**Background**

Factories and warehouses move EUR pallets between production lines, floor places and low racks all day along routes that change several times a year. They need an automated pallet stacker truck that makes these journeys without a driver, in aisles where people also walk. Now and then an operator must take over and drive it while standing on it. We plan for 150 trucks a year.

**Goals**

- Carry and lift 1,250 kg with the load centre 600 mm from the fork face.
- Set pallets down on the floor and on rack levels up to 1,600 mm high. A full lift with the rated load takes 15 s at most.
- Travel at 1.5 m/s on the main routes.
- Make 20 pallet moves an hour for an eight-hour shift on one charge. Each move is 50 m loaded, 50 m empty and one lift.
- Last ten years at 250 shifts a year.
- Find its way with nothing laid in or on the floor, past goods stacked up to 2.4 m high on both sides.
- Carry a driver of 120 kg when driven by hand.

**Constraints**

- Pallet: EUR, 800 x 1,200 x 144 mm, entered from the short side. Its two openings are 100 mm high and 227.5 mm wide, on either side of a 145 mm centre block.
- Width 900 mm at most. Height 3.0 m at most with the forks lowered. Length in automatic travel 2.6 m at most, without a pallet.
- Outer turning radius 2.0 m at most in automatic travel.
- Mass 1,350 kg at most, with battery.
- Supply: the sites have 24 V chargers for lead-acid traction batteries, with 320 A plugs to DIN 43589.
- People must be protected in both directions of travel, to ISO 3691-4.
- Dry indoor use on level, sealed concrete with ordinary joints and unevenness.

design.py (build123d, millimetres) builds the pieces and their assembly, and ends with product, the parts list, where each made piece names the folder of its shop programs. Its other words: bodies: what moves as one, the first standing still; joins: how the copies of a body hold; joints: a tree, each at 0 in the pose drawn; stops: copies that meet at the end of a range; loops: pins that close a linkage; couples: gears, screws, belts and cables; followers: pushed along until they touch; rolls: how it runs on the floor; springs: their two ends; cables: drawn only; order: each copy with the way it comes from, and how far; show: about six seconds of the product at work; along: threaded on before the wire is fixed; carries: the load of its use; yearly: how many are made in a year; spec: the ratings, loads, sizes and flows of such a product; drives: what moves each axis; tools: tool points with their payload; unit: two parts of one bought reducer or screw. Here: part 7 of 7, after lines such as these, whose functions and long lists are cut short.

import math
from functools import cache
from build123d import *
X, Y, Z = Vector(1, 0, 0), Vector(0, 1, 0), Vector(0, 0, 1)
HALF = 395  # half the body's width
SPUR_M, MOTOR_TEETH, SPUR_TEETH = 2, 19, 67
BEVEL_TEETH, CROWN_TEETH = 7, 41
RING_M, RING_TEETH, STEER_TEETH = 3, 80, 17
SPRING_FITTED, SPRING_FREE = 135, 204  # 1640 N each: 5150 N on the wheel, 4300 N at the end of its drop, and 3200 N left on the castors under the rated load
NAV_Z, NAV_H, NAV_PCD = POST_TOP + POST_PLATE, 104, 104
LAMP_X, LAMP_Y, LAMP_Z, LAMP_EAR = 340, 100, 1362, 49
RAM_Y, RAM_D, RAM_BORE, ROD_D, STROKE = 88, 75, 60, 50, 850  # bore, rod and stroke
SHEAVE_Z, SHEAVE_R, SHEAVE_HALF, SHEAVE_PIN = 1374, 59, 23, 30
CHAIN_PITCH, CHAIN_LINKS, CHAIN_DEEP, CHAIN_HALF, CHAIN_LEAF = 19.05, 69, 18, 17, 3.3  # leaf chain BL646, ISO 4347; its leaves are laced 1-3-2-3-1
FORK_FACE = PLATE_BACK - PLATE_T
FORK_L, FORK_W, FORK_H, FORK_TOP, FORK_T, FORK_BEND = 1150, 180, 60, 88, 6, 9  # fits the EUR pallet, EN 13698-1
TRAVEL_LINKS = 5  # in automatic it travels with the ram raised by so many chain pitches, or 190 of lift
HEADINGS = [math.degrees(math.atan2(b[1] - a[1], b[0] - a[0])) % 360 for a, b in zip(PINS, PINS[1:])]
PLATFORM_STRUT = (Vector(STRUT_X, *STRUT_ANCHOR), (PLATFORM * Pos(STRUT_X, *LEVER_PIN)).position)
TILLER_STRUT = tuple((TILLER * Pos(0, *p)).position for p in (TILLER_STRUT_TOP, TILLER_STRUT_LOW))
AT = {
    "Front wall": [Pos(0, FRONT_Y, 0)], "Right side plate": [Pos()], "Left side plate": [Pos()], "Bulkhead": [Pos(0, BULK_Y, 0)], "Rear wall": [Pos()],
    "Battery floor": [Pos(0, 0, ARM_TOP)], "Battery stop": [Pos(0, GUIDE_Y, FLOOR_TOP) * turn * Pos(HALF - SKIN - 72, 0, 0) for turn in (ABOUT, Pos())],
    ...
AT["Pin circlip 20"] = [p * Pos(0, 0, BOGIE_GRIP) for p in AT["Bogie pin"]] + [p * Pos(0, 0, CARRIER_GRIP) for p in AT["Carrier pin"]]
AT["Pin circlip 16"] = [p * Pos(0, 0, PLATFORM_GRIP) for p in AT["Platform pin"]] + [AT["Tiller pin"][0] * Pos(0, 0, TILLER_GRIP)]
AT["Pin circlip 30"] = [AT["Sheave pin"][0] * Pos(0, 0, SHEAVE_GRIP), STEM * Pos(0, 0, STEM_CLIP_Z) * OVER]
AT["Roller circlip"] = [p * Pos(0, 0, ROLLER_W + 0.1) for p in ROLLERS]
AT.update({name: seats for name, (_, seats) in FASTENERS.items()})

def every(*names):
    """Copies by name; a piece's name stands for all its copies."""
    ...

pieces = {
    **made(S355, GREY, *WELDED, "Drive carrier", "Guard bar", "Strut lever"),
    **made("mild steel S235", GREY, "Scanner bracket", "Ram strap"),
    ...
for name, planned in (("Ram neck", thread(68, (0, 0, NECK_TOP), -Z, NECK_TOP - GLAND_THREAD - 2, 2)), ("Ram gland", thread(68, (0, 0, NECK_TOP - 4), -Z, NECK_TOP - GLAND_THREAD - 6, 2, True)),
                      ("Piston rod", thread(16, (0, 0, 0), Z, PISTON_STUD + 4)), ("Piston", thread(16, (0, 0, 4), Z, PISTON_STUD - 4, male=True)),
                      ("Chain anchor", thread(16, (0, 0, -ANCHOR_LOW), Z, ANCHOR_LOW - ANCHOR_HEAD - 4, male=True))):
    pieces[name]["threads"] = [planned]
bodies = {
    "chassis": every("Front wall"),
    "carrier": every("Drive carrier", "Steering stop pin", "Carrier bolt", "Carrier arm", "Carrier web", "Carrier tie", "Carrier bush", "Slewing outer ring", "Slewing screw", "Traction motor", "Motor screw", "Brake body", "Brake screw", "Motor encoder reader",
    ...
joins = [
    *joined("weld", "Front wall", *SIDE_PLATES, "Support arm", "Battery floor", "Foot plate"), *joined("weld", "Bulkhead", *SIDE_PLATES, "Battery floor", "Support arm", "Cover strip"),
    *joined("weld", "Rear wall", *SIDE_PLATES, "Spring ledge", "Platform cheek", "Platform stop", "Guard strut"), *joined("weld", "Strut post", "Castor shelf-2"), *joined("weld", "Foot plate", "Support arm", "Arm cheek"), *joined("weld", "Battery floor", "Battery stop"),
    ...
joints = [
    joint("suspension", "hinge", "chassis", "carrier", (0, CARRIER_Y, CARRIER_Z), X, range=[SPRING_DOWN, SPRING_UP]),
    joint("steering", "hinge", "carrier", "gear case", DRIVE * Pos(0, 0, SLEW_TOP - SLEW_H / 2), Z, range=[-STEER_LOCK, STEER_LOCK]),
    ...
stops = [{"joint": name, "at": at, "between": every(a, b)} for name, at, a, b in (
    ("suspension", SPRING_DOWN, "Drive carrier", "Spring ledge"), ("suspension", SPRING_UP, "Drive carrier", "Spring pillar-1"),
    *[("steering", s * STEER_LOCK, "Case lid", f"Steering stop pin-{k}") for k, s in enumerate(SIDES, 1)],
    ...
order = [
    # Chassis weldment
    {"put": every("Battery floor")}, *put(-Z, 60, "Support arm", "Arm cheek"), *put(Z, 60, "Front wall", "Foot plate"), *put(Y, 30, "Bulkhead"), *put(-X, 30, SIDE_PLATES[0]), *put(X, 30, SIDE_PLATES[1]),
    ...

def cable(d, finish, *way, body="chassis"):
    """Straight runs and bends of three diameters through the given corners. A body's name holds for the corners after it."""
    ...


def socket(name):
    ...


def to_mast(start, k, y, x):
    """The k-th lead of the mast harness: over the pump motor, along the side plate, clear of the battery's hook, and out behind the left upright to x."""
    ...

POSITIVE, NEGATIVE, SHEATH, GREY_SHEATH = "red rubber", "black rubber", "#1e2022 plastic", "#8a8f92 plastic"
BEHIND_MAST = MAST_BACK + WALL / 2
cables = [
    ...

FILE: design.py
    cable(4, SHEATH, *to_mast(socket("lamps") + X * 2, 7, 592, -262), (-262, BEHIND_MAST, 1246), (-190, BEHIND_MAST, 1234), (-70, BEHIND_MAST, 1246), (140, BEHIND_MAST, 1248), (215, BEHIND_MAST, 1236), (328, BEHIND_MAST, 1244), (328, 112, 1270), (328, 112, 1345), (LAMP_X, LAMP_Y, LAMP_Z)),
    cable(4, SHEATH, *to_mast(socket("lamps") - X * 2, 3, 598, -55), (-55, BEHIND_MAST, 1170), (-66, 155, 1228), (-120, 155, 1304), *[(x, BEHIND_MAST, z) for x, z in ((-140, 1315), (-200, 1322), (-262, 1309), (-328, 1309))],
          (-328, 112, 1309), (-328, 112, 1345), (-LAMP_X, LAMP_Y, LAMP_Z)),
]


def lifted(links):
    turned = [0] + [HEADINGS[max(k - links, 0)] - HEADINGS[k] for k in range(CHAIN_LINKS)]
    chain = {f"chain link {k}": round(turned[k + 1] - turned[k], 4) for k in range(CHAIN_LINKS)}
    return {"move": {"ram": links * CHAIN_PITCH, "sheave": -math.degrees(links * CHAIN_PITCH / SHEAVE_R), **chain}, "seconds": 0.04, "steady": True}


SPUR_RATIO, BEVEL_RATIO = SPUR_TEETH / MOTOR_TEETH, CROWN_TEETH / BEVEL_TEETH
product = {
    "name": "Laser-guided automated pallet stacker",
    "yearly": 150,
    "pieces": pieces, "bodies": bodies, "joins": joins, "joints": joints, "stops": stops, "order": order, "cables": cables,
    "loops": [{"between": ["platform strut rod", "platform"], "at": list(PLATFORM_STRUT[1]), "axis": list(X)}, {"between": ["tiller strut rod", "tiller stem"], "at": list(TILLER_STRUT[1]), "axis": list(X)}],
    "couples": [
        {"follows": "bevel shaft", "drive": "traction", "ratio": -BEVEL_RATIO, "between": ["Bevel pinion-1", "Crown wheel-1"], "unit": True},
        {"follows": "traction rotor", "drive": "bevel shaft", "ratio": -SPUR_RATIO, "between": ["Motor pinion-1", "Spur wheel-1"]},
        {"follows": "steering shaft", "drive": "steering", "ratio": -RING_TEETH / STEER_TEETH, "between": ["Steering pinion-1", "Ring gear-1"]},
        {"follows": "lift", "drive": "ram", "ratio": 2, "cable": True}],
    "followers": [{"joint": "belly plunger", "between": ["Belly switch plunger-1", "Belly button-1"], "toward": -1}],
    "springs": [{"copy": f"Drive spring-{k}", "from": ["carrier", list(at.position)], "to": ["chassis", list(at.position + Z * SPRING_FITTED)]} for k, at in enumerate(AT["Drive spring"], 1)],
    "rolls": {"along": [0, -1, 0], "driven_by": "traction",
              "wheels": [["traction", "Drive wheel-1"], *[[f"load wheel {k}", f"Load wheel-{k}"] for k in (1, 2, 3, 4)], *[[f"castor wheel {k}", f"Castor wheel-{k}"] for k in (1, 2)]]},
    "drives": [
        {"joint": "traction", "by": ["Traction motor-1", "Traction rotor-1"], "rated": 150, "peak": 460, "speed": 750, "brake": True, "with": "steering"},  # 20.6:1, 1.5 m/s
        {"joint": "steering", "by": ["Steering motor-1", "Steering shaft-1"], "rated": 220, "peak": 400, "speed": 60},  # 235:1
        {"joint": "ram", "by": ["Ram tube-1", "Piston-1"], "rated": 29000, "peak": 33900, "speed": 75, "brake": True},  # relief at 120 bar on 60; the brake is the check valve
        {"joint": "navigation head", "by": ["Navigation scanner-1", "Navigation scanner head-1"], "rated": 0.02, "peak": 0.05, "speed": 2160}],
    "tools": [{"on": "Fork-1", "at": [0, FORK_FACE - 600, FORK_TOP], "payload_kg": 1250}],
    "carries": [{"on": every("Fork"), "newtons": 12260}],
    "show": [*[lifted(n + 1) for n in range(TRAVEL_LINKS)], {"move": {"traction": 300, "navigation head": 360}, "seconds": 1.4}, *[lifted(n) for n in (*range(TRAVEL_LINKS + 1, 45), *range(42, -1, -2))],
             {"move": {"traction": 0, "navigation head": 720}, "seconds": 1.2}, {"move": {"steering": 70, "platform": 90, "tiller pitch": 55, "tiller swivel": 35, "navigation head": 1080}, "seconds": 1.4}],
    "spec": {"grams": 1150000, "size": [2 * HALF + 24, None, NAV_Z + NAV_H + 40], "volts": 24,
             "work": [{"drive": "ram", "by": "fluid", "out": "lift", "travel": 2 * STROKE, "newtons": 12260, "rated": 29000}], "loads": [{"in": "Ram tube-1", "bar": 120}]},
}
